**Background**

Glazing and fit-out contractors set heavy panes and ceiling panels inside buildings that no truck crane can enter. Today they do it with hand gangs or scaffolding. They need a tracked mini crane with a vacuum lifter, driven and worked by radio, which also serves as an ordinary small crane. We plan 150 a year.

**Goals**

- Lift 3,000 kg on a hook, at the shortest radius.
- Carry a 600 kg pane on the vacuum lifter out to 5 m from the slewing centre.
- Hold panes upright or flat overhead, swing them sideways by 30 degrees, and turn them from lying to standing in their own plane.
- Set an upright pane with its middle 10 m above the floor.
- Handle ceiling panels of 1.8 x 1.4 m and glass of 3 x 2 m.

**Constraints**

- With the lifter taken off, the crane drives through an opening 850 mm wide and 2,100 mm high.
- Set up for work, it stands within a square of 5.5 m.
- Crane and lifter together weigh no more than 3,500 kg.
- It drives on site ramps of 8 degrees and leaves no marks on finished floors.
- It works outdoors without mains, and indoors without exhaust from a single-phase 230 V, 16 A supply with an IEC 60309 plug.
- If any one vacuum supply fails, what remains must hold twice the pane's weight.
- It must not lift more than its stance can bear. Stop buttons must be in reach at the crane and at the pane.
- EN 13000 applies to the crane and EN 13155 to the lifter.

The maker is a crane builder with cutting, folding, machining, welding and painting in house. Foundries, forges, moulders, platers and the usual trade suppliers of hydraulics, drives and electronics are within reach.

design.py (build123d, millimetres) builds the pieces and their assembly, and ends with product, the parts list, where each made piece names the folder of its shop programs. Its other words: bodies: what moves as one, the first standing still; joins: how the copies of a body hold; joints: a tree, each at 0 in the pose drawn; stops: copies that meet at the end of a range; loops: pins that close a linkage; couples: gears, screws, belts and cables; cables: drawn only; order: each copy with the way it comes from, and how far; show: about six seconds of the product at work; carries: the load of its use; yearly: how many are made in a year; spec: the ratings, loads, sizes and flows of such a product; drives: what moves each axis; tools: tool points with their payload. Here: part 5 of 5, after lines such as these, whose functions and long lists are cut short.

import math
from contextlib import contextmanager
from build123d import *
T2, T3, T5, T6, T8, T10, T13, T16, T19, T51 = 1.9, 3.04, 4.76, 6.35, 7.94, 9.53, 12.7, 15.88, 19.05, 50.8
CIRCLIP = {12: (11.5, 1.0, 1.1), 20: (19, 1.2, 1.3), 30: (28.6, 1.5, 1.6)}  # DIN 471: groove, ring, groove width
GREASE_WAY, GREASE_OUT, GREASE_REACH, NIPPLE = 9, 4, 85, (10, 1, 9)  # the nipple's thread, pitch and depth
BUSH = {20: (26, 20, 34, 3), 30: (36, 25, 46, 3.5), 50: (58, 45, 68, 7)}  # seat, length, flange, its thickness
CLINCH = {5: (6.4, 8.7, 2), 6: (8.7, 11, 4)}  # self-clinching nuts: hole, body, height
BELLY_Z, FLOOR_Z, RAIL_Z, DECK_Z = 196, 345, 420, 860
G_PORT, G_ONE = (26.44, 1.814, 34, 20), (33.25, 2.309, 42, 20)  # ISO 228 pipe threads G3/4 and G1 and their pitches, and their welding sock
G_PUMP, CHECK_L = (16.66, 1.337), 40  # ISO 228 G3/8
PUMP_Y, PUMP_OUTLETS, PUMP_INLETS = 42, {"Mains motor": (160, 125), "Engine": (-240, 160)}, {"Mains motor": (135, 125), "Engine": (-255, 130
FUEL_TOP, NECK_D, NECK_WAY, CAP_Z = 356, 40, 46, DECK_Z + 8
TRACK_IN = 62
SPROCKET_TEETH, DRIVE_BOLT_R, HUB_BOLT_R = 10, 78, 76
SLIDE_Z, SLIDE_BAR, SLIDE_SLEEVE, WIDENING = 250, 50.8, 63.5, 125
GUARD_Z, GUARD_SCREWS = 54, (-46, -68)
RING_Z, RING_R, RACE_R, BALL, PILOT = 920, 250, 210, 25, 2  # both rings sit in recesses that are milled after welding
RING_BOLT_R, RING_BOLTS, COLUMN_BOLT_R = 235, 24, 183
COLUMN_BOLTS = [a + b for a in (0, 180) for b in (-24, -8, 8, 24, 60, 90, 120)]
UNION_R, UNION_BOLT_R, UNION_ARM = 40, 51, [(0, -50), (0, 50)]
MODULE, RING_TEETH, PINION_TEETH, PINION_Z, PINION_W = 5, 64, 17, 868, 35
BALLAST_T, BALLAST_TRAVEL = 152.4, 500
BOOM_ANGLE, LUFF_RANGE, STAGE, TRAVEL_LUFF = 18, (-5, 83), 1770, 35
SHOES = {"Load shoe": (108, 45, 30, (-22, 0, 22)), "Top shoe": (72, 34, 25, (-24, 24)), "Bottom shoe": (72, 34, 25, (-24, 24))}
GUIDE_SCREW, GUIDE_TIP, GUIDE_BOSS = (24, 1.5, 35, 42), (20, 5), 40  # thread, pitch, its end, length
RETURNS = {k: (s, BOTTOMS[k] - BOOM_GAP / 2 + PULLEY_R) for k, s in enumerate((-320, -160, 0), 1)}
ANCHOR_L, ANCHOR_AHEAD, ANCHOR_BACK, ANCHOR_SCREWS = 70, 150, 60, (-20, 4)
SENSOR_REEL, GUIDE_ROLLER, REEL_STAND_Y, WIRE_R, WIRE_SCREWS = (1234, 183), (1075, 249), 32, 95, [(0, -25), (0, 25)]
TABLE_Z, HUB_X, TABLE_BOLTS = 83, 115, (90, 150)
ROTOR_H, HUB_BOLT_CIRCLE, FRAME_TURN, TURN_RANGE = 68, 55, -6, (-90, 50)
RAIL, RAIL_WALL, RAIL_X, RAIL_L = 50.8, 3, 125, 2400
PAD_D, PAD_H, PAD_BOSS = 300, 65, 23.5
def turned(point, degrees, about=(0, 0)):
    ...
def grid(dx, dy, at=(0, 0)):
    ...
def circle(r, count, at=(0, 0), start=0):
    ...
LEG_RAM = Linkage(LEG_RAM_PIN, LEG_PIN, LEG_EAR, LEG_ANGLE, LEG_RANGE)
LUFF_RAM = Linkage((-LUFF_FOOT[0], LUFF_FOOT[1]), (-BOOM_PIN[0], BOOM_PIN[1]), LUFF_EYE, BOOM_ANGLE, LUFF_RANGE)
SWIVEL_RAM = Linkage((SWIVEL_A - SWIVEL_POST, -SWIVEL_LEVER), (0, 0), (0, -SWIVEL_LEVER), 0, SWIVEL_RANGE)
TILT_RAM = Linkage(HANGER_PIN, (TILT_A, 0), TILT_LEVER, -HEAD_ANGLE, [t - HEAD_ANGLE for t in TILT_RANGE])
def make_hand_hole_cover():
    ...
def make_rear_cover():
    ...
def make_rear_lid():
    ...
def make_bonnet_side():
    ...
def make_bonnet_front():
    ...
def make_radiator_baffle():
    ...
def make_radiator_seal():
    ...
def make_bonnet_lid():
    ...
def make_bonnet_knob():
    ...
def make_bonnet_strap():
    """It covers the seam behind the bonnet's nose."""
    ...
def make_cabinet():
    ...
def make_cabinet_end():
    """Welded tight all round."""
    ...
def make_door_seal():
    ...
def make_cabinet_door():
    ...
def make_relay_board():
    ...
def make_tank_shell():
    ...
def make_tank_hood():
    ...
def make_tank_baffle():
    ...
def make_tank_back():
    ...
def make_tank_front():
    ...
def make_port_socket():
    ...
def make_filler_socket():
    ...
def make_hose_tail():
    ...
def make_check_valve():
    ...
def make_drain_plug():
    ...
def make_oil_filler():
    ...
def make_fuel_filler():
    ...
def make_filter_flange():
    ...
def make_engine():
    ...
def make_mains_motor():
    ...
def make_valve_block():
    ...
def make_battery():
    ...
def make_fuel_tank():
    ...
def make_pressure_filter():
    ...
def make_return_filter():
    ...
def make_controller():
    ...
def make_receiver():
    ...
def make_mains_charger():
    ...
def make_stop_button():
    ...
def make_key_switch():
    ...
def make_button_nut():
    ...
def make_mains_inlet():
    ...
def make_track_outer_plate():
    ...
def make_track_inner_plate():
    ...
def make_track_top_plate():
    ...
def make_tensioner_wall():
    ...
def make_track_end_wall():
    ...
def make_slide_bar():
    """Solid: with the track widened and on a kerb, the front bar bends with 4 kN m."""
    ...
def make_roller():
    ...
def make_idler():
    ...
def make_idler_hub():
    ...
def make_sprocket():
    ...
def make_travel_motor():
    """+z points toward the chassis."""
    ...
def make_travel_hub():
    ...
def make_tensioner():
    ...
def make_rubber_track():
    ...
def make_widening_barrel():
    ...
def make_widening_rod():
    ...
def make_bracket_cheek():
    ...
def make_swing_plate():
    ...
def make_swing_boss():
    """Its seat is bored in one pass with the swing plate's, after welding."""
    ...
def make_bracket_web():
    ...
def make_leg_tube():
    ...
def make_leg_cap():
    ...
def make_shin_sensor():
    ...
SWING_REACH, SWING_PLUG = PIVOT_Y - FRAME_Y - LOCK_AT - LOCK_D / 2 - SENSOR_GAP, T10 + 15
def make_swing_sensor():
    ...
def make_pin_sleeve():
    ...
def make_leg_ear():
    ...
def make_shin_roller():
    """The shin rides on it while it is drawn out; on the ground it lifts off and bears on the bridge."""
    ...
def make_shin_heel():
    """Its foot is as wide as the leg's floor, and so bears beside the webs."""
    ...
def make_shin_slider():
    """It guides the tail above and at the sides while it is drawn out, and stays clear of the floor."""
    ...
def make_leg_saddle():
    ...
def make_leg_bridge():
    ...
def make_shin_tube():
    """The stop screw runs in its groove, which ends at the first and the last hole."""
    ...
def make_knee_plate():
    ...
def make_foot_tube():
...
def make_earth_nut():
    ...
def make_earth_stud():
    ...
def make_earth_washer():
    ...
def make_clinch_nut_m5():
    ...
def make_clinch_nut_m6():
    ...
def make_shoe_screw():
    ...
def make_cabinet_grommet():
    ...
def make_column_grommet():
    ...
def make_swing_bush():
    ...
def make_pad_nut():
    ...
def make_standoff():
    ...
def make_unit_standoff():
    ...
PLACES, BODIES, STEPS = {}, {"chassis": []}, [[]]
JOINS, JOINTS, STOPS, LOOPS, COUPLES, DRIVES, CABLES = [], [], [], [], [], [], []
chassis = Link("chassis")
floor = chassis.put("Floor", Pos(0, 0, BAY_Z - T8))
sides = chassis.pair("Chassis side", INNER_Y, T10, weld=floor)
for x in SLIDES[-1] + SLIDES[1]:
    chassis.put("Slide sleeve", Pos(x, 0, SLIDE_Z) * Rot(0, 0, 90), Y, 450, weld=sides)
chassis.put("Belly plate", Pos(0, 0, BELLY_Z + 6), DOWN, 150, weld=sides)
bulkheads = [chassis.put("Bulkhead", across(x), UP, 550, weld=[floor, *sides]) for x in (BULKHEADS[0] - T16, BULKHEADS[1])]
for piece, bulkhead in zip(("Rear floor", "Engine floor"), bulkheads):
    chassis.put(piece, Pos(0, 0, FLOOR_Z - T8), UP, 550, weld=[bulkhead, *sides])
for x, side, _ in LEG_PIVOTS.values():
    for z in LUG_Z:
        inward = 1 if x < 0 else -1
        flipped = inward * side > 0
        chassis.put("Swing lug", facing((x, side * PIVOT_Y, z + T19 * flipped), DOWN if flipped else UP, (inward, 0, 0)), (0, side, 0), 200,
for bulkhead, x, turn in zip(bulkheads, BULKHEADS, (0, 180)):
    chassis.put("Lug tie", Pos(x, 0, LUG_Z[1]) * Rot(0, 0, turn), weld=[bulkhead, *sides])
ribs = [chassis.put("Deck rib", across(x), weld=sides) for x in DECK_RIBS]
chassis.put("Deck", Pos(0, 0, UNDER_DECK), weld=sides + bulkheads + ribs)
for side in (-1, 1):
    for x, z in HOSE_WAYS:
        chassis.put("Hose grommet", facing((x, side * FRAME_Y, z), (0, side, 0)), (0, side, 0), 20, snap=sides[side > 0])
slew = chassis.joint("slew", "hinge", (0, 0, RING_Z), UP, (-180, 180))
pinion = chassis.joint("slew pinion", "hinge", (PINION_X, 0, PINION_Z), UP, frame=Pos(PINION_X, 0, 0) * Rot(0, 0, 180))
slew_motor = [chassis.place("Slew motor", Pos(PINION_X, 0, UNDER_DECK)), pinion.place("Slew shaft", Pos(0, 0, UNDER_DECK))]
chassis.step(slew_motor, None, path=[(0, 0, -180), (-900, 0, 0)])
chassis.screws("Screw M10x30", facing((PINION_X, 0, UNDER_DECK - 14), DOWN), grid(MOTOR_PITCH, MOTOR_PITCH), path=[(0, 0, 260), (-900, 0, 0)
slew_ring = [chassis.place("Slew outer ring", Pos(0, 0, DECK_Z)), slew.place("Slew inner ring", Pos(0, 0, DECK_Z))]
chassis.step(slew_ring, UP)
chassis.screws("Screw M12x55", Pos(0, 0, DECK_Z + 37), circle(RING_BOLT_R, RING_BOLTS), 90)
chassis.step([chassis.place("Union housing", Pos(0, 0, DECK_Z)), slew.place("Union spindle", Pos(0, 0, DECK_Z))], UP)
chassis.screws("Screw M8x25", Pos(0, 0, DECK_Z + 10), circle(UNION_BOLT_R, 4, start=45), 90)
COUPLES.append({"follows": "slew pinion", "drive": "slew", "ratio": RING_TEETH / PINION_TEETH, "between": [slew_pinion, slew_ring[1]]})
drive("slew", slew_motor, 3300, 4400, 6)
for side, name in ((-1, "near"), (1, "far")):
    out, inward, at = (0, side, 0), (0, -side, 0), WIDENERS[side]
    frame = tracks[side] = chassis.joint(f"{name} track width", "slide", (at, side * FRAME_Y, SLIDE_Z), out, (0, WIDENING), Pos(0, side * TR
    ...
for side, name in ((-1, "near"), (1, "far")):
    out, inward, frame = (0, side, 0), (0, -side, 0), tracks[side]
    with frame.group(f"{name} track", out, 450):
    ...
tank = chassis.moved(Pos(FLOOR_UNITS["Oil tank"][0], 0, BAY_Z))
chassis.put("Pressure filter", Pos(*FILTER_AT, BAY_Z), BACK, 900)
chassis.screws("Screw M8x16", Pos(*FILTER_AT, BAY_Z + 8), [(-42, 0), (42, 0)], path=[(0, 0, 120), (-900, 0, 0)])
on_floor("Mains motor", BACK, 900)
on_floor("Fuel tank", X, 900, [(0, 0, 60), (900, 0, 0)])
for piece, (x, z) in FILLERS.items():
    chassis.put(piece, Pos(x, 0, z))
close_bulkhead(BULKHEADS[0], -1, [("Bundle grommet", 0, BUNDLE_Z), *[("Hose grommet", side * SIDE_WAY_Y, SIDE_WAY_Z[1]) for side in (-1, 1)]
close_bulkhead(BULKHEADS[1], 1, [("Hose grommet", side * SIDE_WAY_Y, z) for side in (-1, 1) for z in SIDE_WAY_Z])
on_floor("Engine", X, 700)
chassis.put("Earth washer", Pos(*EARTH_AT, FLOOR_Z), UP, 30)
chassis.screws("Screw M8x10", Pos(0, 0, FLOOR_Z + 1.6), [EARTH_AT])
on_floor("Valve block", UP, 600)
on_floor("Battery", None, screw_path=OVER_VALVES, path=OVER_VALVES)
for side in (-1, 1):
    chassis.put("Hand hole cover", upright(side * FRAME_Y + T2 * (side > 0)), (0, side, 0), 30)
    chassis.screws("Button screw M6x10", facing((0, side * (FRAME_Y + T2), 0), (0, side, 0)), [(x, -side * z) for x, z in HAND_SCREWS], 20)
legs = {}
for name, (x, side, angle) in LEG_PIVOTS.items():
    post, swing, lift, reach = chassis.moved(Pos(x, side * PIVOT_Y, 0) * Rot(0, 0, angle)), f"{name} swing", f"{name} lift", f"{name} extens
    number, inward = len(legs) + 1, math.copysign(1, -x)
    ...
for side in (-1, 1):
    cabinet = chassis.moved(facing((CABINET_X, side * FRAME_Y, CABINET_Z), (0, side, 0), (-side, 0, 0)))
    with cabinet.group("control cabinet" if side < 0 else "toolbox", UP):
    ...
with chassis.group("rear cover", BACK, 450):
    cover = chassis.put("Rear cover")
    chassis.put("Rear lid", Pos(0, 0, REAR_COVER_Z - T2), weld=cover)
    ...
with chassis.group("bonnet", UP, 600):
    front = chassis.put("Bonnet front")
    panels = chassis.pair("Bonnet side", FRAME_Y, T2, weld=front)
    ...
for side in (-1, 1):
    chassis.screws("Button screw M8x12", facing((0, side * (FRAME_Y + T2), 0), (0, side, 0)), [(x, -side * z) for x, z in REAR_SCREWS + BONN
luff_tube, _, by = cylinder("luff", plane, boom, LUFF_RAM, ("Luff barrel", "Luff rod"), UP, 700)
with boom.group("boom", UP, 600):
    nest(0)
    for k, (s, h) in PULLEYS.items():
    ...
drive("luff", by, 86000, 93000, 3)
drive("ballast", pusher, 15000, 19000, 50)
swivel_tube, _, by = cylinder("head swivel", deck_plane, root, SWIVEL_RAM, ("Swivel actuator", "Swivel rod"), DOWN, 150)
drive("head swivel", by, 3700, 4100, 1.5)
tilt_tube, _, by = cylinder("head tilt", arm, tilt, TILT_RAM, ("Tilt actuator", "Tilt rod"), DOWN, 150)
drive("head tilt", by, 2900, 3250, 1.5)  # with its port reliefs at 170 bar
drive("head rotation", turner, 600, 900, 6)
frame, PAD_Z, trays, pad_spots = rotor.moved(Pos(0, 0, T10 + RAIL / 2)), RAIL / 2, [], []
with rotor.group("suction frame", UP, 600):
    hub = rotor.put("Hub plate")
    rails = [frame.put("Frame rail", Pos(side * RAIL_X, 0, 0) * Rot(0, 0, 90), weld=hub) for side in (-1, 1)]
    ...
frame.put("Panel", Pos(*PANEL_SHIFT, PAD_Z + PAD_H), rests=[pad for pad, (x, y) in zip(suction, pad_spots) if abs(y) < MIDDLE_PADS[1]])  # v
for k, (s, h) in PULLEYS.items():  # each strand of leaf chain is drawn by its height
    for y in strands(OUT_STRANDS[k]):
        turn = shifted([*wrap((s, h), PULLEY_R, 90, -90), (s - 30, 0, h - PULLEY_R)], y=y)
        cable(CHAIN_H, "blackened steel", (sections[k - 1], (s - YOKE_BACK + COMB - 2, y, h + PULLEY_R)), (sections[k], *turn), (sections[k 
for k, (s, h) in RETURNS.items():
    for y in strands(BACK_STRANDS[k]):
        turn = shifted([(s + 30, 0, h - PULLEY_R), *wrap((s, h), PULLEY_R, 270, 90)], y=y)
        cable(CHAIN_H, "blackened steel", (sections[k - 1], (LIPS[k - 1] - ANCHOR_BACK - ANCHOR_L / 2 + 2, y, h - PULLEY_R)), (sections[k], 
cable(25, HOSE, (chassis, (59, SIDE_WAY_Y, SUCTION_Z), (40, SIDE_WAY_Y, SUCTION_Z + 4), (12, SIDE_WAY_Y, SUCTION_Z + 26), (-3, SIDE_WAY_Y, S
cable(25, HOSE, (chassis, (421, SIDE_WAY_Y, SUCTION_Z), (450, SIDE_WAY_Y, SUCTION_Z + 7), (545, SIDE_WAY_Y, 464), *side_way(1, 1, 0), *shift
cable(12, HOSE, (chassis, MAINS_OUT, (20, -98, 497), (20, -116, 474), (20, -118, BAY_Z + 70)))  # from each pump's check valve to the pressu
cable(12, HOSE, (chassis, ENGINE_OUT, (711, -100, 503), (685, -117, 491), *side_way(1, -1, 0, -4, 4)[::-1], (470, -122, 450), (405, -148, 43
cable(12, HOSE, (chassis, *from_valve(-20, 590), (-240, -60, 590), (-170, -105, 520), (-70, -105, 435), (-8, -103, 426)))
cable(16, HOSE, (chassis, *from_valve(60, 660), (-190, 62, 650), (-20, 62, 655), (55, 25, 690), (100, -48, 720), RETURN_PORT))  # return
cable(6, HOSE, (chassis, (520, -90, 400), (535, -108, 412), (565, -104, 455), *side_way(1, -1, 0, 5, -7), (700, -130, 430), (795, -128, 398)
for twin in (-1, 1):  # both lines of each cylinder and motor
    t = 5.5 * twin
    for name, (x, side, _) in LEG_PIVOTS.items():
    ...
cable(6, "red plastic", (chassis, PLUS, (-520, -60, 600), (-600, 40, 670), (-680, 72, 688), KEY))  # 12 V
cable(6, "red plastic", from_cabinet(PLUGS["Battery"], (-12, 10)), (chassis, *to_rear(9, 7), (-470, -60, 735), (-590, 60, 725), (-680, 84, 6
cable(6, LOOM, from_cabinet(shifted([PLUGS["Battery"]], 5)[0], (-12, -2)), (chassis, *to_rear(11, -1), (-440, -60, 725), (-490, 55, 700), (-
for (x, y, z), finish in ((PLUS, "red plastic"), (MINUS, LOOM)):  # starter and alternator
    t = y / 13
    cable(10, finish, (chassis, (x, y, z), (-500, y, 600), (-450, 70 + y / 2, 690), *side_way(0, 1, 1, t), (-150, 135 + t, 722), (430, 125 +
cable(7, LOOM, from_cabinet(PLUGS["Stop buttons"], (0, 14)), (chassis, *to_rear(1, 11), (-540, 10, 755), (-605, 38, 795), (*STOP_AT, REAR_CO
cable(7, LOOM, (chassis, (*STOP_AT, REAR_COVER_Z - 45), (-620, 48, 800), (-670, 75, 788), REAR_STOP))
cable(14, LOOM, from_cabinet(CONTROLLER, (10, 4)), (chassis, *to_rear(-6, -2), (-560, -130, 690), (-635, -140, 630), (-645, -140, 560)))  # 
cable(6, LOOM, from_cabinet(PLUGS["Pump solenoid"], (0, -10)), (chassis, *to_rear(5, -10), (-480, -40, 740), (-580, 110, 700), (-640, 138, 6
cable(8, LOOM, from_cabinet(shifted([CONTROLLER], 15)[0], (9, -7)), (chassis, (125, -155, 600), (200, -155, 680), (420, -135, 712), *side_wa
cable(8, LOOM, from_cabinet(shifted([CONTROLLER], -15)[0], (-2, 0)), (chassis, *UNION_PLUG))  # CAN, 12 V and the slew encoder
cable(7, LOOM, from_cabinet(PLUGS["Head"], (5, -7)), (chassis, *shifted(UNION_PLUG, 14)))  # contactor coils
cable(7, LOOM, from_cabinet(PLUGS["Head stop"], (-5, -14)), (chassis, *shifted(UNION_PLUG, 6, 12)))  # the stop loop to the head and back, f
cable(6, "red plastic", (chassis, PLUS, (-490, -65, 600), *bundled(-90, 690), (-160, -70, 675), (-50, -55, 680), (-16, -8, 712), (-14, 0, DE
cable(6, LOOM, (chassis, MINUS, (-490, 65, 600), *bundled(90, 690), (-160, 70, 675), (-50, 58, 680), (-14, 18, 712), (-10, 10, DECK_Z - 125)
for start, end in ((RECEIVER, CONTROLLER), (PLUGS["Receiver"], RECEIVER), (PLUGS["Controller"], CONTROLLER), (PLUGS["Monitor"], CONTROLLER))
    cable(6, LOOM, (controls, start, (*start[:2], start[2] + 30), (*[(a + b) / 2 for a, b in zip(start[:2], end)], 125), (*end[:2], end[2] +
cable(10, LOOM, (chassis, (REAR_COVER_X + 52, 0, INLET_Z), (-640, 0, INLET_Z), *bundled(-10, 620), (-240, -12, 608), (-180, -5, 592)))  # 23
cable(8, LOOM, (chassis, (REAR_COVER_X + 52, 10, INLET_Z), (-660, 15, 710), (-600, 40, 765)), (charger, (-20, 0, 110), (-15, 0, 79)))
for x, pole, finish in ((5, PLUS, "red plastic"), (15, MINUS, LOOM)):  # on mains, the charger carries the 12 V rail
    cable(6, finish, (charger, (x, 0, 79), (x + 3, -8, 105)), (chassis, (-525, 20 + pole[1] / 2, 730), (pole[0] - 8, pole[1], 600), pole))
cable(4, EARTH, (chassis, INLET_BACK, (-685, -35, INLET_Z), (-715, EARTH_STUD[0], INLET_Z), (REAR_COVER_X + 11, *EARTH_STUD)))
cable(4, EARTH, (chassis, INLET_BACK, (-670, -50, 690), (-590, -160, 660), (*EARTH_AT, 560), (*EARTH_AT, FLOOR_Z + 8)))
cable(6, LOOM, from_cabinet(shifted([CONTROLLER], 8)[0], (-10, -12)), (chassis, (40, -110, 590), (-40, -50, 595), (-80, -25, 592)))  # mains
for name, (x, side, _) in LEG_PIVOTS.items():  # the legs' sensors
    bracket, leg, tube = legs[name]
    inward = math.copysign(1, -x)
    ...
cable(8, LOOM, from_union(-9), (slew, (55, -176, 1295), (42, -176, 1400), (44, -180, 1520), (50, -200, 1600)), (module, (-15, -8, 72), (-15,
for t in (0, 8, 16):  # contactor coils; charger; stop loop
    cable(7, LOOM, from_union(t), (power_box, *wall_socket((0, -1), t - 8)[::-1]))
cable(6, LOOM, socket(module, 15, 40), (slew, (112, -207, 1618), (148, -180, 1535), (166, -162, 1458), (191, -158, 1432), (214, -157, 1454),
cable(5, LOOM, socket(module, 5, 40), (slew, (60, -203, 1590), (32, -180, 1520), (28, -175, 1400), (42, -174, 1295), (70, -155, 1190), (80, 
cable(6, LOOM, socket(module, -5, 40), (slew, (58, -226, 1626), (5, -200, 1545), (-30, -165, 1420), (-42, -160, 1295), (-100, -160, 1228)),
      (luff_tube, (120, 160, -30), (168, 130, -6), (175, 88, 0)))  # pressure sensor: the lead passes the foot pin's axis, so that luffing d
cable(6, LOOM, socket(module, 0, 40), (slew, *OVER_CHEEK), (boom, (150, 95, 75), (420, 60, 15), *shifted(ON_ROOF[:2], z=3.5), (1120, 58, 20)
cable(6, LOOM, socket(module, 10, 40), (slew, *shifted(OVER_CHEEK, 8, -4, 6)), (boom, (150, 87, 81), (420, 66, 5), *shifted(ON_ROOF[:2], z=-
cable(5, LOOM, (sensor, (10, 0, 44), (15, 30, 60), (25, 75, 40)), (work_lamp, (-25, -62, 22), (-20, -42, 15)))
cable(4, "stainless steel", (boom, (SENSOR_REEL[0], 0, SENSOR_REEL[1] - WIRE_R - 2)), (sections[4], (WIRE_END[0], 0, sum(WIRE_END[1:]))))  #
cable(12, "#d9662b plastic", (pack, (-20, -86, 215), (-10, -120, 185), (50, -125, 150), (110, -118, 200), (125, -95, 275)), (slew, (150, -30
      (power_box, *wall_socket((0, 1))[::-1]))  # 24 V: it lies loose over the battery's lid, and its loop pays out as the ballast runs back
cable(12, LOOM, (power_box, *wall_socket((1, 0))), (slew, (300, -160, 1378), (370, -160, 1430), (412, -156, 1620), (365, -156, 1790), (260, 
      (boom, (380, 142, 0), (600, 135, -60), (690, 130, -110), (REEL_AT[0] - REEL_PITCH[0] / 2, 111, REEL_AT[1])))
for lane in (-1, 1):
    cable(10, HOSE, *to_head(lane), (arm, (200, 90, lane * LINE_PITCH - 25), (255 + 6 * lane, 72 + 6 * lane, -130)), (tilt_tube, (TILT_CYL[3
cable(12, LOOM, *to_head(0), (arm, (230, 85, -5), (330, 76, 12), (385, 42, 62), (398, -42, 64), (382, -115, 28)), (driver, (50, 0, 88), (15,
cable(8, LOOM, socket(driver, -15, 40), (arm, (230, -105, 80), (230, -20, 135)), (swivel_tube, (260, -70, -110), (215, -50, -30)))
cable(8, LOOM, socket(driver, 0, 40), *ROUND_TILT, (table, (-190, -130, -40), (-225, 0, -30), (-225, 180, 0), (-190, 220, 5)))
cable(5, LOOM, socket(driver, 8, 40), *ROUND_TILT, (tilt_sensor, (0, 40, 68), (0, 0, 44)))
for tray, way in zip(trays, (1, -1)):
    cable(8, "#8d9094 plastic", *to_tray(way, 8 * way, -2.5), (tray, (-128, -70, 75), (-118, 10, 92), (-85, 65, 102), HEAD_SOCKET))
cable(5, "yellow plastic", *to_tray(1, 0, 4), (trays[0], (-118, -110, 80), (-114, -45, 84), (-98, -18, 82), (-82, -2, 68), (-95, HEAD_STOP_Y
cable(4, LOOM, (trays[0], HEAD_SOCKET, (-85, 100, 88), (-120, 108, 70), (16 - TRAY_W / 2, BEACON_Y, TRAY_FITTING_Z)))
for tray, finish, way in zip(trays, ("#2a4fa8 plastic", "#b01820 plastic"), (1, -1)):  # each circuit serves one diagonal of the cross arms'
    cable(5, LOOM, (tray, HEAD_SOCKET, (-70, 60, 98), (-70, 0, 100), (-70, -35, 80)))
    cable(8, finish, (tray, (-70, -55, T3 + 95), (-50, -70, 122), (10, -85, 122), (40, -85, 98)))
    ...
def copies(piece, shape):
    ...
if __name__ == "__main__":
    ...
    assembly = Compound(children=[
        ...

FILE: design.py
        *copies("Slew motor", make_slew_motor()),  # Slew motor
        *copies("Slew shaft", make_slew_shaft()),  # Slew shaft
        *copies("Screw M10x30", socket_screw(10, 30)),  # Screw M10x30
        *copies("Slew pinion", make_slew_pinion()),  # Slew pinion
        *copies("Pinion washer", make_pinion_washer()),  # Pinion washer
        *copies("Button screw M10x20", socket_screw(10, 20, True)),  # Button screw M10x20
        *copies("Slew outer ring", make_slew_outer_ring()),  # Slew outer ring
        *copies("Slew inner ring", make_slew_inner_ring()),  # Slew inner ring
        *copies("Screw M12x55", socket_screw(12, 55)),  # Screw M12x55
        *copies("Union housing", make_union_housing()),  # Union housing
        *copies("Union spindle", make_union_spindle()),  # Union spindle
        *copies("Screw M8x25", socket_screw(8, 25)),  # Screw M8x25
        *copies("Widening barrel", make_widening_barrel()),  # Widening barrel
        *copies("Widening rod", make_widening_rod()),  # Widening rod
        *copies("Screw M8x20", socket_screw(8, 20)),  # Screw M8x20
        *copies("Track top plate", make_track_top_plate()),  # Track top plate
        *copies("Tensioner wall", make_tensioner_wall()),  # Tensioner wall
        *copies("Track end wall", make_track_end_wall()),  # Track end wall
        *copies("Track inner plate", make_track_inner_plate()),  # Track inner plate
        *copies("Track outer plate", make_track_outer_plate()),  # Track outer plate
        *copies("Slide bar", make_slide_bar()),  # Slide bar
        *copies("Travel motor", make_travel_motor()),  # Travel motor
        *copies("Travel hub", make_travel_hub()),  # Travel hub
        *copies("Sprocket", make_sprocket()),  # Sprocket
        *copies("Roller", make_roller()),  # Roller
        *copies("Bush 20", make_bush_20()),  # Bush 20
        *copies("Roller axle", make_roller_axle()),  # Roller axle
        *copies("Circlip 20", circlip(20)),  # Circlip 20
        *copies("Grease nipple", make_grease_nipple()),  # Grease nipple
        *copies("Tensioner", make_tensioner()),  # Tensioner
        *copies("Idler hub", make_idler_hub()),  # Idler hub
        *copies("Idler", make_idler()),  # Idler
        *copies("Rubber track", make_rubber_track()),  # Rubber track
        *copies("Screw M12x25", socket_screw(12, 25)),  # Screw M12x25
        *copies("Tank shell", make_tank_shell()),  # Tank shell
        *copies("Tank baffle", make_tank_baffle()),  # Tank baffle
        *copies("Tank hood", make_tank_hood()),  # Tank hood
        *copies("Filter flange", make_filter_flange()),  # Filter flange
        *copies("Tank back", make_tank_back()),  # Tank back
        *copies("Tank front", make_tank_front()),  # Tank front
        *copies("Filler socket", make_filler_socket()),  # Filler socket
        *copies("Port socket", make_port_socket()),  # Port socket
        *copies("Hose tail", make_hose_tail()),  # Hose tail
        *copies("Drain plug", make_drain_plug()),  # Drain plug
        *copies("Return filter", make_return_filter()),  # Return filter
        *copies("Button screw M6x16", socket_screw(6, 16, True)),  # Button screw M6x16
        *copies("Screw M8x12", socket_screw(8, 12)),  # Screw M8x12
        *copies("Pressure filter", make_pressure_filter()),  # Pressure filter
        *copies("Screw M8x16", socket_screw(8, 16)),  # Screw M8x16
        *copies("Mains motor", make_mains_motor()),  # Mains motor
        *copies("Check valve", make_check_valve()),  # Check valve
        *copies("Fuel tank", make_fuel_tank()),  # Fuel tank
        *copies("Oil filler", make_oil_filler()),  # Oil filler
        *copies("Fuel filler", make_fuel_filler()),  # Fuel filler
        *copies("Engine", make_engine()),  # Engine
        *copies("Earth washer", make_earth_washer()),  # Earth washer
        *copies("Screw M8x10", socket_screw(8, 10)),  # Screw M8x10
        *copies("Valve block", make_valve_block()),  # Valve block
        *copies("Battery", make_battery()),  # Battery
        *copies("Hand hole cover", make_hand_hole_cover()),  # Hand hole cover
        *copies("Bracket web", make_bracket_web()),  # Bracket web
        *copies("Swing plate", make_swing_plate()),  # Swing plate
        *copies("Swing boss", make_swing_boss()),  # Swing boss
        *copies("Bracket cheek", make_bracket_cheek()),  # Bracket cheek
        *copies("Swing bush", make_swing_bush()),  # Swing bush
        *copies("Swing pin", make_swing_pin()),  # Swing pin
        *copies("Axle holder", make_axle_holder()),  # Axle holder
        *copies("Button screw M8x16", socket_screw(8, 16, True)),  # Button screw M8x16
        *copies("Swing sensor", make_swing_sensor()),  # Swing sensor
        *copies("Swing lock pin", make_swing_lock_pin()),  # Swing lock pin
        *copies("Leg tube", make_leg_tube()),  # Leg tube
        *copies("Pin sleeve", make_pin_sleeve()),  # Pin sleeve
        *copies("Leg bridge", make_leg_bridge()),  # Leg bridge
        *copies("Leg saddle", make_leg_saddle()),  # Leg saddle
        *copies("Lashing eye", make_lashing_eye()),  # Lashing eye
        *copies("Leg ear", make_leg_ear()),  # Leg ear
        *copies("Leg cap", make_leg_cap()),  # Leg cap
        *copies("Bush 30", make_bush_30()),  # Bush 30
        *copies("Shin sensor", make_shin_sensor()),  # Shin sensor
        *copies("Fork pin", make_fork_pin()),  # Fork pin
        *copies("Leg barrel", make_leg_barrel()),  # Leg barrel
        *copies("Leg rod", make_leg_rod()),  # Leg rod
        *copies("Ear pin", make_ear_pin()),  # Ear pin
        *copies("Rod guard", make_rod_guard()),  # Rod guard
        *copies("Button screw M8x12", socket_screw(8, 12, True)),  # Button screw M8x12
        *copies("Shin tube", make_shin_tube()),  # Shin tube
        *copies("Shin heel", make_shin_heel()),  # Shin heel
        *copies("Knee plate", make_knee_plate()),  # Knee plate
        *copies("Foot tube", make_foot_tube()),  # Foot tube
        *copies("Sole", make_sole()),  # Sole
        *copies("Foot handle", make_foot_handle()),  # Foot handle
        *copies("Shin slider", make_shin_slider()),  # Shin slider
        *copies("Button screw M6x20", socket_screw(6, 20, True)),  # Button screw M6x20
        *copies("Button screw M10x12", socket_screw(10, 12, True)),  # Button screw M10x12
        *copies("Shin roller", make_shin_roller()),  # Shin roller
        *copies("Shin roller pin", make_shin_roller_pin()),  # Shin roller pin
        *copies("Circlip 12", circlip(12)),  # Circlip 12
        *copies("Leg lock pin", make_leg_lock_pin()),  # Leg lock pin
        *copies("Cabinet", make_cabinet()),  # Cabinet
        *copies("Cabinet end", make_cabinet_end()),  # Cabinet end
        *copies("Clinch nut M6", make_clinch_nut_m6()),  # Clinch nut M6
        *copies("Cabinet grommet", make_cabinet_grommet()),  # Cabinet grommet
        *copies("Standoff", make_standoff()),  # Standoff
        *copies("Relay board", make_relay_board()),  # Relay board
        *copies("Screw M3x6", socket_screw(3, 6)),  # Screw M3x6
        *copies("Unit standoff", make_unit_standoff()),  # Unit standoff
        *copies("Controller", make_controller()),  # Controller
        *copies("Screw M5x12", socket_screw(5, 12)),  # Screw M5x12
        *copies("Receiver", make_receiver()),  # Receiver
        *copies("Cabinet door", make_cabinet_door()),  # Cabinet door
        *copies("Door seal", make_door_seal()),  # Door seal
        *copies("Button screw M6x10", socket_screw(6, 10, True)),  # Button screw M6x10
        *copies("Rear cover", make_rear_cover()),  # Rear cover
        *copies("Rear lid", make_rear_lid()),  # Rear lid
        *copies("Stop button", make_stop_button()),  # Stop button
        *copies("Button nut", make_button_nut()),  # Button nut
        *copies("Key switch", make_key_switch()),  # Key switch
        *copies("Earth stud", make_earth_stud()),  # Earth stud
        *copies("Earth nut", make_earth_nut()),  # Earth nut
        *copies("Mains inlet", make_mains_inlet()),  # Mains inlet
        *copies("Mains charger", make_mains_charger()),  # Mains charger
        *copies("Screw M5x10", socket_screw(5, 10)),  # Screw M5x10
        *copies("Bonnet front", make_bonnet_front()),  # Bonnet front
        *copies("Bonnet side", make_bonnet_side()),  # Bonnet side
        *copies("Radiator baffle", make_radiator_baffle()),  # Radiator baffle
        *copies("Radiator seal", make_radiator_seal()),  # Radiator seal
        *copies("Bonnet lid", make_bonnet_lid()),  # Bonnet lid
        *copies("Bonnet strap", make_bonnet_strap()),  # Bonnet strap
        *copies("Bonnet knob", make_bonnet_knob()),  # Bonnet knob
        *copies("Column base", make_column_base()),  # Column base
        *copies("Column web", make_column_web()),  # Column web
        *copies("Column cheek", make_column_cheek()),  # Column cheek
        *copies("Guide sleeve", make_guide_sleeve()),  # Guide sleeve
        *copies("Signal shelf", make_signal_shelf()),  # Signal shelf
        *copies("Column grommet", make_column_grommet()),  # Column grommet
        *copies("Screw M16x50", socket_screw(16, 50)),  # Screw M16x50
        *copies("Screw M8x30", socket_screw(8, 30)),  # Screw M8x30
        *copies("Luff barrel", make_luff_barrel()),  # Luff barrel
        *copies("Luff rod", make_luff_rod()),  # Luff rod
        *copies("Luff foot pin", make_luff_foot_pin()),  # Luff foot pin
        *copies("Base lower half", make_base_lower_half()),  # Base lower half
        *copies("Base upper half", make_base_upper_half()),  # Base upper half
        *copies("Base mouth cheek", make_base_mouth_cheek()),  # Base mouth cheek
        *copies("Base bridge", make_base_bridge()),  # Base bridge
        *copies("Line guide", make_line_guide()),  # Line guide

        *copies("Pivot plate", make_pivot_plate()),  # Pivot plate
        *copies("Pivot sleeve", make_pivot_sleeve()),  # Pivot sleeve
        *copies("Tele lug", make_tele_lug()),  # Tele lug
        *copies("Tele saddle", make_tele_saddle()),  # Tele saddle
        *copies("Eye pad", make_eye_pad()),  # Eye pad
        *copies("Lifting eye", make_lifting_eye()),  # Lifting eye
        *copies("Reel stand", make_reel_stand()),  # Reel stand
        *copies("Rope guard", make_rope_guard()),  # Rope guard
        *copies("Reel pad", make_reel_pad()),  # Reel pad
        *copies("Bush 50", make_bush_50()),  # Bush 50
        *copies("First lower half", make_first_lower_half()),  # First lower half
        *copies("First upper half", make_first_upper_half()),  # First upper half
        *copies("First cheek", make_first_cheek()),  # First cheek
        *copies("First bridge", make_first_bridge()),  # First bridge
        *copies("Boom rest", make_boom_rest()),  # Boom rest
        *copies("Chain pulley", make_chain_pulley()),  # Chain pulley
        *copies("Pulley bush", make_pulley_bush()),  # Pulley bush
        *copies("First tail spacer", make_first_tail_spacer()),  # First tail spacer
        *copies("First return pin", make_first_return_pin()),  # First return pin
        *copies("Load shoe", make_load_shoe()),  # Load shoe
        *copies("Bottom shoe", make_bottom_shoe()),  # Bottom shoe
        *copies("Shoe shim", make_shoe_shim()),  # Shoe shim
        *copies("Button screw M5x10", socket_screw(5, 10, True)),  # Button screw M5x10
        *copies("Second lower half", make_second_lower_half()),  # Second lower half
        *copies("Second tail wall", make_second_tail_wall()),  # Second tail wall
        *copies("Second upper half", make_second_upper_half()),  # Second upper half
        *copies("Chain anchor", make_chain_anchor()),  # Chain anchor
        *copies("Second cheek", make_second_cheek()),  # Second cheek
        *copies("Second bridge", make_second_bridge()),  # Second bridge
        *copies("Second tail spacer", make_second_tail_spacer()),  # Second tail spacer
        *copies("Second return pin", make_second_return_pin()),  # Second return pin
        *copies("Twin tensioner", make_twin_tensioner()),  # Twin tensioner
        *copies("Draw bolt", make_draw_bolt()),  # Draw bolt
        *copies("Draw nut", make_draw_nut()),  # Draw nut
        *copies("Third lower half", make_third_lower_half()),  # Third lower half
        *copies("Third tail wall", make_third_tail_wall()),  # Third tail wall
        *copies("Third upper half", make_third_upper_half()),  # Third upper half
        *copies("Third cheek", make_third_cheek()),  # Third cheek
        *copies("Second spacer", make_second_spacer()),  # Second spacer
        *copies("Third return pin", make_third_return_pin()),  # Third return pin
        *copies("Third tail spacer", make_third_tail_spacer()),  # Third tail spacer
        *copies("Spring pin", make_spring_pin()),  # Spring pin
        *copies("Single tensioner", make_single_tensioner()),  # Single tensioner
        *copies("Fourth lower half", make_fourth_lower_half()),  # Fourth lower half
        *copies("Fourth tail wall", make_fourth_tail_wall()),  # Fourth tail wall
        *copies("Fourth upper half", make_fourth_upper_half()),  # Fourth upper half
        *copies("Nose cheek", make_nose_cheek()),  # Nose cheek
        *copies("Wire bail", make_wire_bail()),  # Wire bail
        *copies("Top shoe", make_top_shoe()),  # Top shoe
        *copies("Shoe screw", make_shoe_screw()),  # Shoe screw
        *copies("Guide screw", make_guide_screw()),  # Guide screw
        *copies("Guide boss", make_guide_boss()),  # Guide boss
        *copies("Guide nut", make_guide_nut()),  # Guide nut
        *copies("Return anchor", make_return_anchor()),  # Return anchor
        *copies("Button screw M10x16", socket_screw(10, 16, True)),  # Button screw M10x16
        *copies("First spacer", make_first_spacer()),  # First spacer
        *copies("First pulley pin", make_first_pulley_pin()),  # First pulley pin
        *copies("Triple tensioner", make_triple_tensioner()),  # Triple tensioner
        *copies("Main draw bolt", make_main_draw_bolt()),  # Main draw bolt
        *copies("Main draw nut", make_main_draw_nut()),  # Main draw nut
        *copies("Second pulley pin", make_second_pulley_pin()),  # Second pulley pin
        *copies("Third spacer", make_third_spacer()),  # Third spacer
        *copies("Third pulley pin", make_third_pulley_pin()),  # Third pulley pin
        *copies("Tele barrel", make_tele_barrel()),  # Tele barrel
        *copies("Tele rod", make_tele_rod()),  # Tele rod
        *copies("Tele foot pin", make_tele_foot_pin()),  # Tele foot pin
        *copies("Tele eye pin", make_tele_eye_pin()),  # Tele eye pin
        *copies("Saddle cap", make_saddle_cap()),  # Saddle cap
        *copies("Screw M10x50", socket_screw(10, 50)),  # Screw M10x50
        *copies("Length sensor", make_length_sensor()),  # Length sensor
        *copies("Length reel", make_length_reel()),  # Length reel
        *copies("Guide roller", make_guide_roller()),  # Guide roller
        *copies("Stand pin", make_stand_pin()),  # Stand pin
        *copies("Angle sensor", make_angle_sensor()),  # Angle sensor
        *copies("Screw M5x16", socket_screw(5, 16)),  # Screw M5x16
        *copies("Work lamp", make_work_lamp()),  # Work lamp
        *copies("Lamp nut", make_lamp_nut()),  # Lamp nut
        *copies("Cable clamp", make_cable_clamp()),  # Cable clamp
        *copies("Line clamp", make_line_clamp()),  # Line clamp
        *copies("Reel axle", make_reel_axle()),  # Reel axle
        *copies("Reel drum", make_reel_drum()),  # Reel drum
        *copies("Boom pin", make_boom_pin()),  # Boom pin
        *copies("Luff eye pin", make_luff_eye_pin()),  # Luff eye pin
        *copies("Boom module", make_boom_module()),  # Boom module
        *copies("Head power box", make_head_power_box()),  # Head power box
        *copies("Signal base", make_signal_base()),  # Signal base
        *copies("Green lamp", make_green_lamp()),  # Green lamp
        *copies("Amber lamp", make_amber_lamp()),  # Amber lamp
        *copies("Red lamp", make_red_lamp()),  # Red lamp
        *copies("Ballast barrel", make_ballast_barrel()),  # Ballast barrel
        *copies("Ballast rod", make_ballast_rod()),  # Ballast rod
        *copies("Ballast plate", make_ballast_plate()),  # Ballast plate
        *copies("Ballast lug", make_ballast_lug()),  # Ballast lug
        *copies("Ballast guide", make_ballast_guide()),  # Ballast guide
        *copies("Tower plate", make_tower_plate()),  # Tower plate
        *copies("Pack seat", make_pack_seat()),  # Pack seat
        *copies("Screw M12x45", socket_screw(12, 45)),  # Screw M12x45
        *copies("Head battery", make_head_battery()),  # Head battery
        *copies("Adaptor tube", make_adaptor_tube()),  # Adaptor tube
        *copies("Adaptor flange", make_adaptor_flange()),  # Adaptor flange
        *copies("Adaptor gusset", make_adaptor_gusset()),  # Adaptor gusset
        *copies("Nose pin", make_nose_pin()),  # Nose pin
        *copies("Circlip 30", circlip(30)),  # Circlip 30
        *copies("Root plate", make_root_plate()),  # Root plate
        *copies("Jaw", make_jaw()),  # Jaw
        *copies("Root side", make_root_side()),  # Root side
        *copies("Screw M12x35", socket_screw(12, 35)),  # Screw M12x35
        *copies("Arm tube", make_arm_tube()),  # Arm tube
        *copies("Swivel sleeve", make_swivel_sleeve()),  # Swivel sleeve
        *copies("Hanger", make_hanger()),  # Hanger
        *copies("Actuator post", make_actuator_post()),  # Actuator post
        *copies("Swivel pin", make_swivel_pin()),  # Swivel pin
        *copies("Swivel actuator", make_swivel_actuator()),  # Swivel actuator
        *copies("Swivel rod", make_swivel_rod()),  # Swivel rod
        *copies("Post pin", make_post_pin()),  # Post pin
        *copies("Tilt table", make_tilt_table()),  # Tilt table
        *copies("Tilt cheek", make_tilt_cheek()),  # Tilt cheek
        *copies("Turn housing", make_turn_housing()),  # Turn housing
        *copies("Turn ring", make_turn_ring()),  # Turn ring
        *copies("Tilt actuator", make_tilt_actuator()),  # Tilt actuator
        *copies("Tilt rod", make_tilt_rod()),  # Tilt rod
        *copies("Head driver", make_head_driver()),  # Head driver
        *copies("Hub plate", make_hub_plate()),  # Hub plate
        *copies("Frame rail", make_frame_rail()),  # Frame rail
        *copies("Frame rung", make_frame_rung()),  # Frame rung
        *copies("Tray strip", make_tray_strip()),  # Tray strip
        *copies("Cross arm", make_cross_arm()),  # Cross arm
        *copies("Guide handle", make_guide_handle()),  # Guide handle
        *copies("Handle plug", make_handle_plug()),  # Handle plug
        *copies("Suction pad", make_suction_pad()),  # Suction pad
        *copies("Pad nut", make_pad_nut()),  # Pad nut
        *copies("Vacuum tray", make_vacuum_tray()),  # Vacuum tray
        *copies("Clinch nut M5", make_clinch_nut_m5()),  # Clinch nut M5
        *copies("Vacuum pump", make_vacuum_pump()),  # Vacuum pump
        *copies("Vacuum tank", make_vacuum_tank()),  # Vacuum tank
        *copies("Vacuum valve", make_vacuum_valve()),  # Vacuum valve
        *copies("Beacon", make_beacon()),  # Beacon
        *copies("Screw M10x25", socket_screw(10, 25)),  # Screw M10x25
        *copies("Panel", make_panel()),  # Panel
    ])

BLUE, BLACK, RED, TEAL, GREY = "#1b2a6e paint", "#16181c paint", "#c2141b paint", "#1590b4 paint", "#9b9da0 paint"
S460, S355, S235, SHEET, POM = "structural steel S460", "structural steel S355", "mild steel S235", "steel DC01", "acetal (POM)"


def made(material, finish, *names):
    return {name: {"folder": name.lower().replace(" ", "_"), "material": material, "finish": finish} for name in names}


def bought(name, what, finish, kg, material="steel", **words):
    return {name: {"bought": what, "finish": finish, "material": material, "grams": 1000 * kg, **words}}


def tapped(d, points, z0, z1, male=False, pitch=None):
    pitch = pitch or {5: 0.8, 6: 1, 8: 1.25, 10: 1.5, 12: 1.75, 16: 2}[d]
    return [{"male": male, "d": d, "pitch": pitch, "from": [*p, z0], "to": [*p, z1]} for p in points]


def piped(size, z0, z1, male=False):
    return tapped(size[0], [(0, 0)], z0, z1, male, size[1])


def pump_outlet(piece):
    x, z = PUMP_OUTLETS[piece]
    return [{"male": False, "d": G_PUMP[0], "pitch": G_PUMP[1], "from": [x, -PUMP_Y, z], "to": [x, 15 - PUMP_Y, z]}]


def unit(what, fixed, moving, **words):
    return bought(fixed[0], what, *fixed[1:]) | bought(moving[0], what, *moving[1:], **words)


TRAVEL_DRIVE = "two-speed orbital track motor with planetary hub gearbox and spring brake, 900 N m"
SLEW_RING = "sealed four-point ball slewing ring 500 with 25 mm balls and internal gear, module 5, 64 teeth"
TURN_DRIVE = "worm slew drive 73:1 with 24 V 150 W gear motor and absolute encoder"
LENGTH_REEL = "spring wire reel 10 m with two-channel absolute CAN encoder 12 V"
SIGNAL = "LED signal column 12 V 3 W, red, amber, green"
PIECES = {
    **made(S355, BLACK, "Chassis side", "Floor", "Rear floor", "Engine floor", "Belly plate", "Bulkhead", "Shear plate", "Lug tie", "Deck rib", "Deck", "Swing lug", "Slide sleeve", "Track outer plate", "Track inner plate", "Track top plate", "Tensioner wall",
           "Track end wall", "Slide bar", "Idler", "Idler hub", "Shin heel", "Knee plate", "Foot tube", "Sole", "Reel stand", "Adaptor tube", "Adaptor flange", "Adaptor gusset", "Saddle cap", "Lifting eye"),
    **made(S235, BLACK, "Cabinet", "Cabinet end", "Tank shell", "Tank hood", "Tank back", "Tank front", "Tank baffle", "Filter flange", "Foot handle", "Boom rest", "Rope guard", "Vacuum tray"),
    **made(SHEET, BLACK, "Rear cover", "Rear lid", "Bonnet side", "Bonnet front", "Bonnet lid", "Bonnet strap", "Radiator baffle", "Hand hole cover", "Cabinet door", "Rod guard"),
    **made(S355, BLUE, "Bracket cheek", "Swing plate", "Swing boss", "Bracket web", "Leg tube", "Leg cap", "Pin sleeve", "Leg ear", "Leg bridge", "Leg saddle", "Eye pad", "Column base", "Column cheek", "Column web", "Guide sleeve", "Signal shelf", "Ballast guide",
           "Ballast lug", "Base mouth cheek", "First cheek", "Second cheek", "Third cheek", "Pivot plate", "Pivot sleeve", "Tele lug", "Tele saddle", "Reel pad", "Guide boss",
           *[f"{ordinal} bridge" for ordinal in ORDINALS[:3]], *[f"{ordinal} tail wall" for ordinal in ORDINALS[2:]],
           *[f"{ordinal} {half} half" for ordinal in ORDINALS[:4] for half in ("upper", "lower")]),
    **made(S460, BLUE, "Fourth upper half", "Fourth lower half"),
    **made(S460, BLACK, "Shin tube"),
    **made(S235, BLUE, "Ballast plate", "Tower plate", "Pack seat", "Line guide", "Lashing eye"),
    **made(S235, TEAL, "Wire bail"),
    **made(S355, TEAL, "Nose cheek"),
    **made(S355, RED, "Root plate", "Jaw", "Root side", "Arm tube", "Swivel sleeve", "Hanger", "Actuator post", "Tilt cheek", "Tilt table", "Hub plate", "Frame rail", "Frame rung",
           "Cross arm", "Tray strip", "Guide handle"),
    **made("steel C45", BLACK, "Sprocket", "Roller"),
    **made("steel C45", "zinc steel", "Chain pulley"),
    **made(S235, "zinc steel", "Axle holder", "Pinion washer", "First spacer", "Second spacer", "Third spacer", *[f"{ORDINALS[k]} tail spacer" for k in RETURNS]),
    **made("stainless steel 304", "stainless steel", "Shoe shim"),
    **made("alloy steel 42CrMo4", "zinc steel", *PINS, *[f"{ORDINALS[k]} return pin" for k in RETURNS]),
    **made("alloy steel 42CrMo4", "blackened steel", "Slew pinion"),
    **made("phosphor bronze", "bronze", "Swing bush", *[f"Bush {d}" for d in BUSH]),
    **made(POM, "black plastic", *SHOES, "Guide roller", "Shin roller", "Shin slider"),
    **made("FR4", "green", "Relay board"),
    **bought("Engine", "three-cylinder diesel power pack 7.3 kW with radiator, 12 V alternator, starter and 250 bar gear pump, on rubber mounts in its bed", "#3d4348 paint", 92, threads=pump_outlet("Engine")),
    **bought("Mains motor", "single-phase motor 230 V 2.2 kW, 13.5 A at most, with 16 A breaker, contactor, thermal cut-out and 250 bar gear pump for 4.4 L/min", GREY, 30, threads=pump_outlet("Mains motor")),
    **bought("Check valve", "hydraulic non-return valve G3/8, 350 bar, 30 L/min", "zinc steel", 0.1, threads=piped(G_PUMP, 0, -12, True)),
    **bought("Mains charger", "sealed battery charger and power supply 230 V to 12 V 25 A, drawing 2 A at most, with power factor correction and input fuse", "aluminium", 1.8, "aluminium"),
    **bought("Valve block", "seven-section proportional valve block 12 V, 250 bar, with relief, check and selector valves and pump solenoid", "blackened steel", 28),
    **bought("Battery", "lead-acid battery 12 V 44 Ah in its hold-down tray, with terminal fuses of 15 A, 20 A, 30 A and 150 A", "black plastic", 12.5, "PP"),
    **bought("Fuel tank", "diesel tank 10 L with G1 socket", "white plastic", 1.8, "HDPE", threads=piped(G_ONE, FUEL_TOP, FUEL_TOP - 22)),
    **bought("Fuel filler", "filler neck G1 with vented cap", BLACK, 0.5, threads=piped(G_ONE, 0, -15, True)),
    **bought("Oil filler", "filler neck G1 with cap and dipstick", BLACK, 0.7, threads=piped(G_ONE, 0, -15, True)),
    **bought("Filler socket", "welding socket G1", BLACK, 0.08, threads=piped(G_ONE, G_ONE[3], 0)),
    **bought("Port socket", "welding socket G3/4", BLACK, 0.06, threads=piped(G_PORT, G_PORT[3], 0)),
    **bought("Hose tail", "hose tail G3/4 with captive seal", "zinc steel", 0.09, threads=piped(G_PORT, 0, -14, True)),
    **bought("Drain plug", "magnetic screw plug G3/4 with captive seal", "zinc steel", 0.07, threads=piped(G_PORT, 0, -14, True)),
    **bought("Door seal", "self-adhesive closed-cell foam gasket 10 x 4.5", "black rubber", 0.02, "foam"),
    **bought("Radiator seal", "self-adhesive closed-cell foam gasket 10 x 7", "black rubber", 0.02, "foam"),  # drawn squeezed
    **bought("Grease nipple", "grease nipple DIN 71412 A M10x1", "zinc steel", 0.007, threads=tapped(NIPPLE[0], [(0, 0)], 0, -5.5, True, NIPPLE[1])),
    **bought("Pressure filter", "hydraulic pressure filter 250 bar, 10 um", "aluminium", 1.1, "aluminium"),
    **bought("Return filter", "tank-top return filter with breather and drop pipe", "aluminium", 0.7, "aluminium"),
    **bought("Controller", "mobile safety controller 12 V with CAN, level sensor and 20 valve outputs of 3 A on a supply of their own", "aluminium", 1.2, "aluminium"),
    **bought("Receiver", "radio remote control receiver 12 V with CAN and two stop channels", "yellow plastic", 0.4, "ABS"),
    **bought("Boom module", "CAN input and lamp module 12 V", "black plastic", 1, "PA6"),
    **bought("Head power box", "power box with two monitored safety contactors 24 V 50 A, fuses of 30 A and 10 A, a charger 12 V to 24 V 5 A, and through terminals for the stop loop", "black plastic", 1.8, "PA6"),
    **bought("Head driver", "two-axis CAN motor driver 24 V, 25 A and 10 A, with through terminals for the vacuum rail and the stop loop", "aluminium", 0.7, "aluminium"),
    **bought("Swing sensor", "two-channel flush inductive sensor M18x1, 12 V, range 5", "stainless steel", 0.09, threads=tapped(18, [(0, 0)], 0, -SWING_PLUG, True, 1)),
    **bought("Shin sensor", "laser distance sensor M18x1 with side outlet, 12 V, range 25 mm to 1 m", "stainless steel", 0.07, threads=tapped(18, [(0, 0)], 0, -20, True, 1)),
    **bought("Key switch", "key switch 22 mm, 12 V 20 A", "black plastic", 0.08, "PA6", threads=tapped(22, [(0, 0)], 0, -45, True, 1.5)),
    **bought("Angle sensor", "two-channel CAN inclination sensor 12 V", "aluminium", 0.4, "aluminium"),
    **bought("Work lamp", "LED work lamp 12 V 10 W", "#55595e paint", 0.4, "aluminium", threads=tapped(20, [(0, 0)], 0, -26, True, 1.5)),
    **bought("Stop button", "emergency stop button 22 mm, two break contacts, 12 V 3 A", "red plastic", 0.08, "PA6", threads=tapped(22, [(0, 0)], 0, -45, True, 1.5)),
    **bought("Button nut", "panel nut M22x1.5", "black plastic", 0.003, "PA6", threads=tapped(22, [(0, 0)], 6, 0, pitch=1.5)),
    **bought("Mains inlet", "IEC 60309 panel inlet 230 V 16 A", "blue plastic", 0.15, "PA6", threads=tapped(5, grid(56, 56), 0, -8)),
    **bought("Signal base", SIGNAL, GREY, 0.25, "PC", threads=tapped(20, [(0, 0)], 0, -20, True, 1.5)),
    **{k: v for colour, tint in (("Green", "#2f9e44"), ("Amber", "#e8a317"), ("Red", "#c81e1e")) for k, v in bought(f"{colour} lamp", SIGNAL, f"{tint} plastic", 0.08, "PC").items()},
    **bought("Rubber track", "non-marking rubber track 180 x 72 x 37 with steel cords and cores", "#a9aaa2 rubber", 27, "rubber"),
    **bought("Tensioner", "track tensioner: grease cylinder with recoil spring and yoke", BLACK, 7),
    **bought("Travel motor", TRAVEL_DRIVE, BLACK, 8, threads=tapped(10, circle(DRIVE_BOLT_R, 6), TRACK_IN, TRACK_IN - 14)),
    **bought("Travel hub", TRAVEL_DRIVE, BLACK, 9, threads=tapped(10, circle(HUB_BOLT_R, 5), T19 / 2, T19 / 2 + 14)),
    **unit(f"hydraulic cylinder 40/25 x {WIDENING}, rear flange", ("Widening barrel", BLACK, 2.6), ("Widening rod", "chrome", 1.3),
           threads=[{"male": False, "d": 12, "pitch": 1.75, "from": [0, 0, 0], "to": [-26, 0, 0]}]),
    **unit(f"hydraulic cylinder 85/45 x {LEG_RAM.stroke}, 350 bar, with pilot check valves and pressure sensor", ("Leg barrel", BLACK, 12.5), ("Leg rod", "chrome", 11), threads=tapped(8, [(x, 0) for x in GUARD_SCREWS], GUARD_Z, GUARD_Z - 18)),
    **unit(f"hydraulic cylinder 100/60 x {LUFF_RAM.stroke} with counterbalance valve and pressure sensor", ("Luff barrel", BLACK, 41), ("Luff rod", "chrome", 29)),
    **unit(f"hydraulic cylinder 85/56 x {STAGE} with counterbalance valve", ("Tele barrel", BLACK, 30), ("Tele rod", "chrome", 44)),
    **unit(f"hydraulic cylinder 40/25 x {BALLAST_TRAVEL}, front flange, with end sensor", ("Ballast barrel", BLACK, 3.8), ("Ballast rod", "chrome", 2.9)),
    **unit("orbital hydraulic motor with planetary gearbox, spring brake and splined shaft, 1350 N m", ("Slew motor", BLACK, 9), ("Slew shaft", "steel", 1.3), threads=tapped(10, [(0, 0)], SEAT_Z + PINION_W - 1, SEAT_Z + PINION_W - 25)),
    **unit(SLEW_RING, ("Slew outer ring", "blackened steel", 19), ("Slew inner ring", "blackened steel", 25),
           threads=tapped(16, [turned((COLUMN_BOLT_R, 0), a) for a in COLUMN_BOLTS], RING_TOP, RING_TOP - 36)),
    **unit("eight-way rotary union 250 bar with twelve-way slip ring 12 V 15 A and absolute encoder", ("Union housing", "blackened steel", 4), ("Union spindle", "steel", 4.5),
           threads=tapped(8, UNION_ARM, RING_Z - DECK_Z, RING_Z - DECK_Z - 15)),
    **unit("spring hose and cable reel, 8 m of travel on 12 m of lines, with two-way rotary joint and slip ring for 24 V 30 A and 10 A, four stop cores and CAN", ("Reel axle", BLACK, 5), ("Reel drum", "#2c3036 paint", 19)),
    **bought("Length sensor", LENGTH_REEL, "black plastic", 0.7, "aluminium", threads=tapped(6, WIRE_SCREWS, REEL_STAND_Y, 20.2) + tapped(6, WIRE_SCREWS, -REEL_STAND_Y, -20.2)),
    **bought("Length reel", LENGTH_REEL, "black plastic", 1.8, "PA6"),
    **bought("Pulley bush", "self-lubricating bronze bush 40 x 46 x 30", "bronze", 0.1, "bronze"),
    **bought("Chain anchor", "weld-on anchor block for leaf chain LH0866, with pin", "blackened steel", 0.2),
    **bought("Return anchor", "screw-on anchor block for leaf chain LH0866, with pin", "blackened steel", 0.18, threads=tapped(10, [(x, 0) for x in ANCHOR_SCREWS], 0, T13)),
    **bought("Single tensioner", "tensioning anchor for one leaf chain LH0866, tempered 42CrMo4, with pin", "blackened steel", 0.4),
    **bought("Twin tensioner", "tensioning anchor for two leaf chains LH0866, tempered 42CrMo4, with pin", "blackened steel", 0.62),
    **bought("Triple tensioner", "tensioning anchor for three leaf chains LH0866, tempered 42CrMo4, with pin", "blackened steel", 1.4),
    **bought("Guide screw", "thrust screw M24x1.5 x 42 with acetal tip", "zinc steel", 0.12, threads=tapped(GUIDE_SCREW[0], [(0, 0)], GUIDE_SCREW[2], GUIDE_TIP[1], True, GUIDE_SCREW[1])),
    **bought("Line clamp", "three-line clamp 10, 12, 10 on a foot", "black plastic", 0.1, "PA6"),
    **bought("Swing lock pin", "stainless ball lock pin 20 x 43", "stainless steel", 0.25),  # its balls spring out behind the far plate, and are not drawn
    **bought("Leg lock pin", "stainless ball lock pin 20 x 77", "stainless steel", 0.35),
    **bought("Hose grommet", "grommet 40 x 9.5", "black rubber", 0.01, "rubber NBR"),
    **bought("Bundle grommet", "edge protection ring 130 x 9.5", "black rubber", 0.03, "rubber NBR"),
    **bought("Cabinet grommet", "grommet 50 x 3", "black rubber", 0.01, "rubber NBR"),
    **bought("Column grommet", "grommet 60 x 16", "black rubber", 0.02, "rubber NBR"),
    **bought("Cable clamp", "cable clamp 14 on a post", "black plastic", 0.02, "PA6"),
    **bought("Head battery", "lithium iron phosphate battery 24 V 60 Ah with protection, thermistor and 40 A fuse", "#2c3634 paint", 15, "aluminium"),
    **unit(f"self-locking worm and screw actuator 24 V 20 A, 40 kN x {SWIVEL_RAM.stroke} at 4 mm/s, with potentiometer and end switches", ("Swivel actuator", GREY, 10), ("Swivel rod", "stainless steel", 3.5)),
    **unit(f"hydraulic cylinder 50/28 x {TILT_RAM.stroke} with two counterbalance valves", ("Tilt actuator", RED, 8), ("Tilt rod", "chrome", 4.4)),
    **bought("Turn housing", TURN_DRIVE, "#c9cacb paint", 13, threads=tapped(10, grid(*TABLE_BOLTS), 0, 22)),
    **bought("Turn ring", TURN_DRIVE, "blackened steel", 5, threads=tapped(10, circle(HUB_BOLT_CIRCLE, 6), ROTOR_H, ROTOR_H - 22)),
    **bought("Suction pad", "suction pad 300 mm, rubber lip on an aluminium disc, with M16 stud, coupling and shut-off cock", "black rubber", 2.6, "aluminium", threads=tapped(16, [(0, 0)], -RAIL - 24, RAIL_WALL - RAIL, True)),
    **bought("Vacuum pump", "diaphragm vacuum pump 24 V 3 A", GREY, 1.6, "aluminium"),
    **bought("Vacuum tank", "vacuum reservoir 2 L with non-return valve and gauge", BLACK, 1.1, "aluminium"),
    **bought("Vacuum valve", "CAN vacuum controller 24 V 5 A with suction valve, vacuum switch and a 2 Ah back-up battery with protection and thermistor", "black plastic", 1, "PA6"),
    **bought("Beacon", "amber warning lamp with sounder 24 V 2 W", "#f0b560 plastic", 0.12, "PC", threads=tapped(20, [(0, 0)], 0, -16, True, 1.5)),
    **bought("Panel", "ceiling panel 1790 x 1370 x 12", "#8c8477 paint", 21, "MDF", prop=True),
    **{f"Circlip {d}": {"bought": f"retaining clip DIN 471 {d}", "finish": "blackened steel", "material": "spring steel"} for d in CIRCLIP},
    **{name: {"bought": f"{'ISO7380' if name.startswith('Button') else 'ISO4762'} {name.split()[-1]}"} for name in PLACES if "crew M" in name},  # grade 10.9, set with thread locker
    **bought("Spring pin", "slotted spring pin ISO 8752 6 x 60", "blackened steel", 0.008, "spring steel"),
    **bought("Bonnet knob", "cylindrical knob 18 x 40 with M6 stud", "black plastic", 0.015, "PA6", threads=tapped(6, [(0, 0)], 0, -8, True)),
    **bought("Handle plug", "ribbed tube plug 32", "black plastic", 0.01, "PA6"),
    "Lamp nut": {"bought": "ISO4035 M20x1.5"},
    "Pad nut": {"bought": "ISO7040 M16"},
    "Guide nut": {"bought": "ISO4035 M24x1.5"},
    "Main draw bolt": {"bought": "ISO4017 M16x80"},
    "Main draw nut": {"bought": "ISO4035 M16"},
    "Draw bolt": {"bought": "ISO4017 M12x70"},
    "Draw nut": {"bought": "ISO4032 M12"},
    "Earth stud": {"bought": "STUD M5x12"},
    "Earth nut": {"bought": "ISO4032 M5"},
    "Earth washer": {"bought": "ISO7089 M8"},
    "Shoe screw": {"bought": "TAPPING 4.2x13"},
    **{f"Clinch nut M{d}": {"bought": f"CLINCH M{d}"} for d in CLINCH},
    "Unit standoff": {"bought": "STANDOFF M5x8"},
    "Standoff": {"bought": "STANDOFF M3x10"},
}

product = {
    "name": "Tracked mini crane with vacuum glass manipulator",
    "yearly": 150,
    "pieces": PIECES,
    "bodies": BODIES,
    "joins": JOINS,  # all welds are MAG fillet or butt welds
    "joints": JOINTS,
    "stops": STOPS,
    "loops": LOOPS,
    "couples": COUPLES,
    "drives": DRIVES,
    "carries": [{"on": suction, "newtons": 5900}],

    "tools": [{"on": "Hub plate-1", "at": frame.point((0, 0, PAD_Z + PAD_H)), "payload_kg": 600}],
    # Supply rails
    # 12 V, 22.8 A at most: battery 44 Ah, kept up by the engine's 40 A alternator or the 25 A mains charger (fused with 30 A), through a 20 A fuse, the key switch and 15 A on the relay board; feeds controller, receiver, contactor, valve coils (2 A each, four at once),
    #   the slew encoder and each leg's swing, shin and pressure sensor, and through the slip ring the boom module with the length, angle, pressure and ballast sensors and the lamps.
    #   A lead of its own, fused with 15 A, feeds the head battery's charger while the controller runs.
    # 230 V: inlet, 16 A; feeds the mains motor through its breaker and contactor, and the charger through its own fuse. Cover and chassis each have an earth lead and a stud of their own.
    # 24 V: battery on the ballast, 40 A, to the power box, and from there as two rails through the reel.
    #   Drives, 30 A, behind both contactors: the head driver works the swivel (20 A) and rotation (7 A) motors, and reads their potentiometer and encoder and the tilt sensor.
    #   Vacuum, 10 A, never switched: a lead to each vacuum controller, which feeds its pump (3 A); the first also feeds the beacon. If the rail fails, each runs on its own battery and the beacon warns.
    # Oil, 250 bar: both pumps, each behind its check valve, pressure filter, valve block; the controller's outputs work its spools, and hoses lead to each cylinder and motor, through the rotary union to the column
    #   and through the reel to the tilt cylinder. Oil pressure lifts the spring brakes.
    # Vacuum, -0.6 bar, in two separate circuits: pump, reservoir with its non-return valve, suction valve, four pads of 3.2 kN each, every one with a cock.
    # Stop: two channels, each out and back, in series: receiver (J3), the buttons on lid and rear face (J2), the head's button (J8), the coil of K1 or K2. From J8 four cores of their own
    #   run through the slip ring, the power box, the reel and the head driver's terminals to that button; without the head, a bridging plug closes them at the nose.
    #   The relays' contacts in series feed the pump solenoid, the controller's valve outputs, the mains contactor and the coils of the head's contactors (J7).
    #   The controller tests their break contacts, and closes the coils' return only after a reset. The vacuum stays on.
    "cables": CABLES,
    "order": STEPS[0],
    "show": [
        {"move": {"head tilt": -90, "luff": 12}, "seconds": 1.2},
        {"move": {"slew": 35, "telescope 1": 900, "ballast": 450, "luff": 25}, "seconds": 1.6},
        {"move": {"head rotation": -84, "head swivel": 35}, "seconds": 1},
        {"move": {"head rotation": 0, "head swivel": 0, "head tilt": 0, "telescope 1": 0, "ballast": 0}, "seconds": 1.2},
        {"move": {"slew": 180, "luff": TRAVEL_LUFF - BOOM_ANGLE} | {f"{side} track width": WIDENING for side in ("near", "far")}, "seconds": 1.4},
        {"move": {f"{leg} lift": 6 for leg in legs}, "seconds": 0.5},
        {"move": {"near track": 360, "far track": 360}, "seconds": 1, "steady": True},
        {"move": {f"{leg} lift": 0 for leg in legs}, "seconds": 0.5},
        {"move": {"slew": 0, "luff": 0, "near track width": 0, "far track width": 0}, "seconds": 1.4},
    ],
    "spec": {"grams": 2820000, "volts": 12},  # the crane's 2650 kg and the manipulator's 170 kg
}
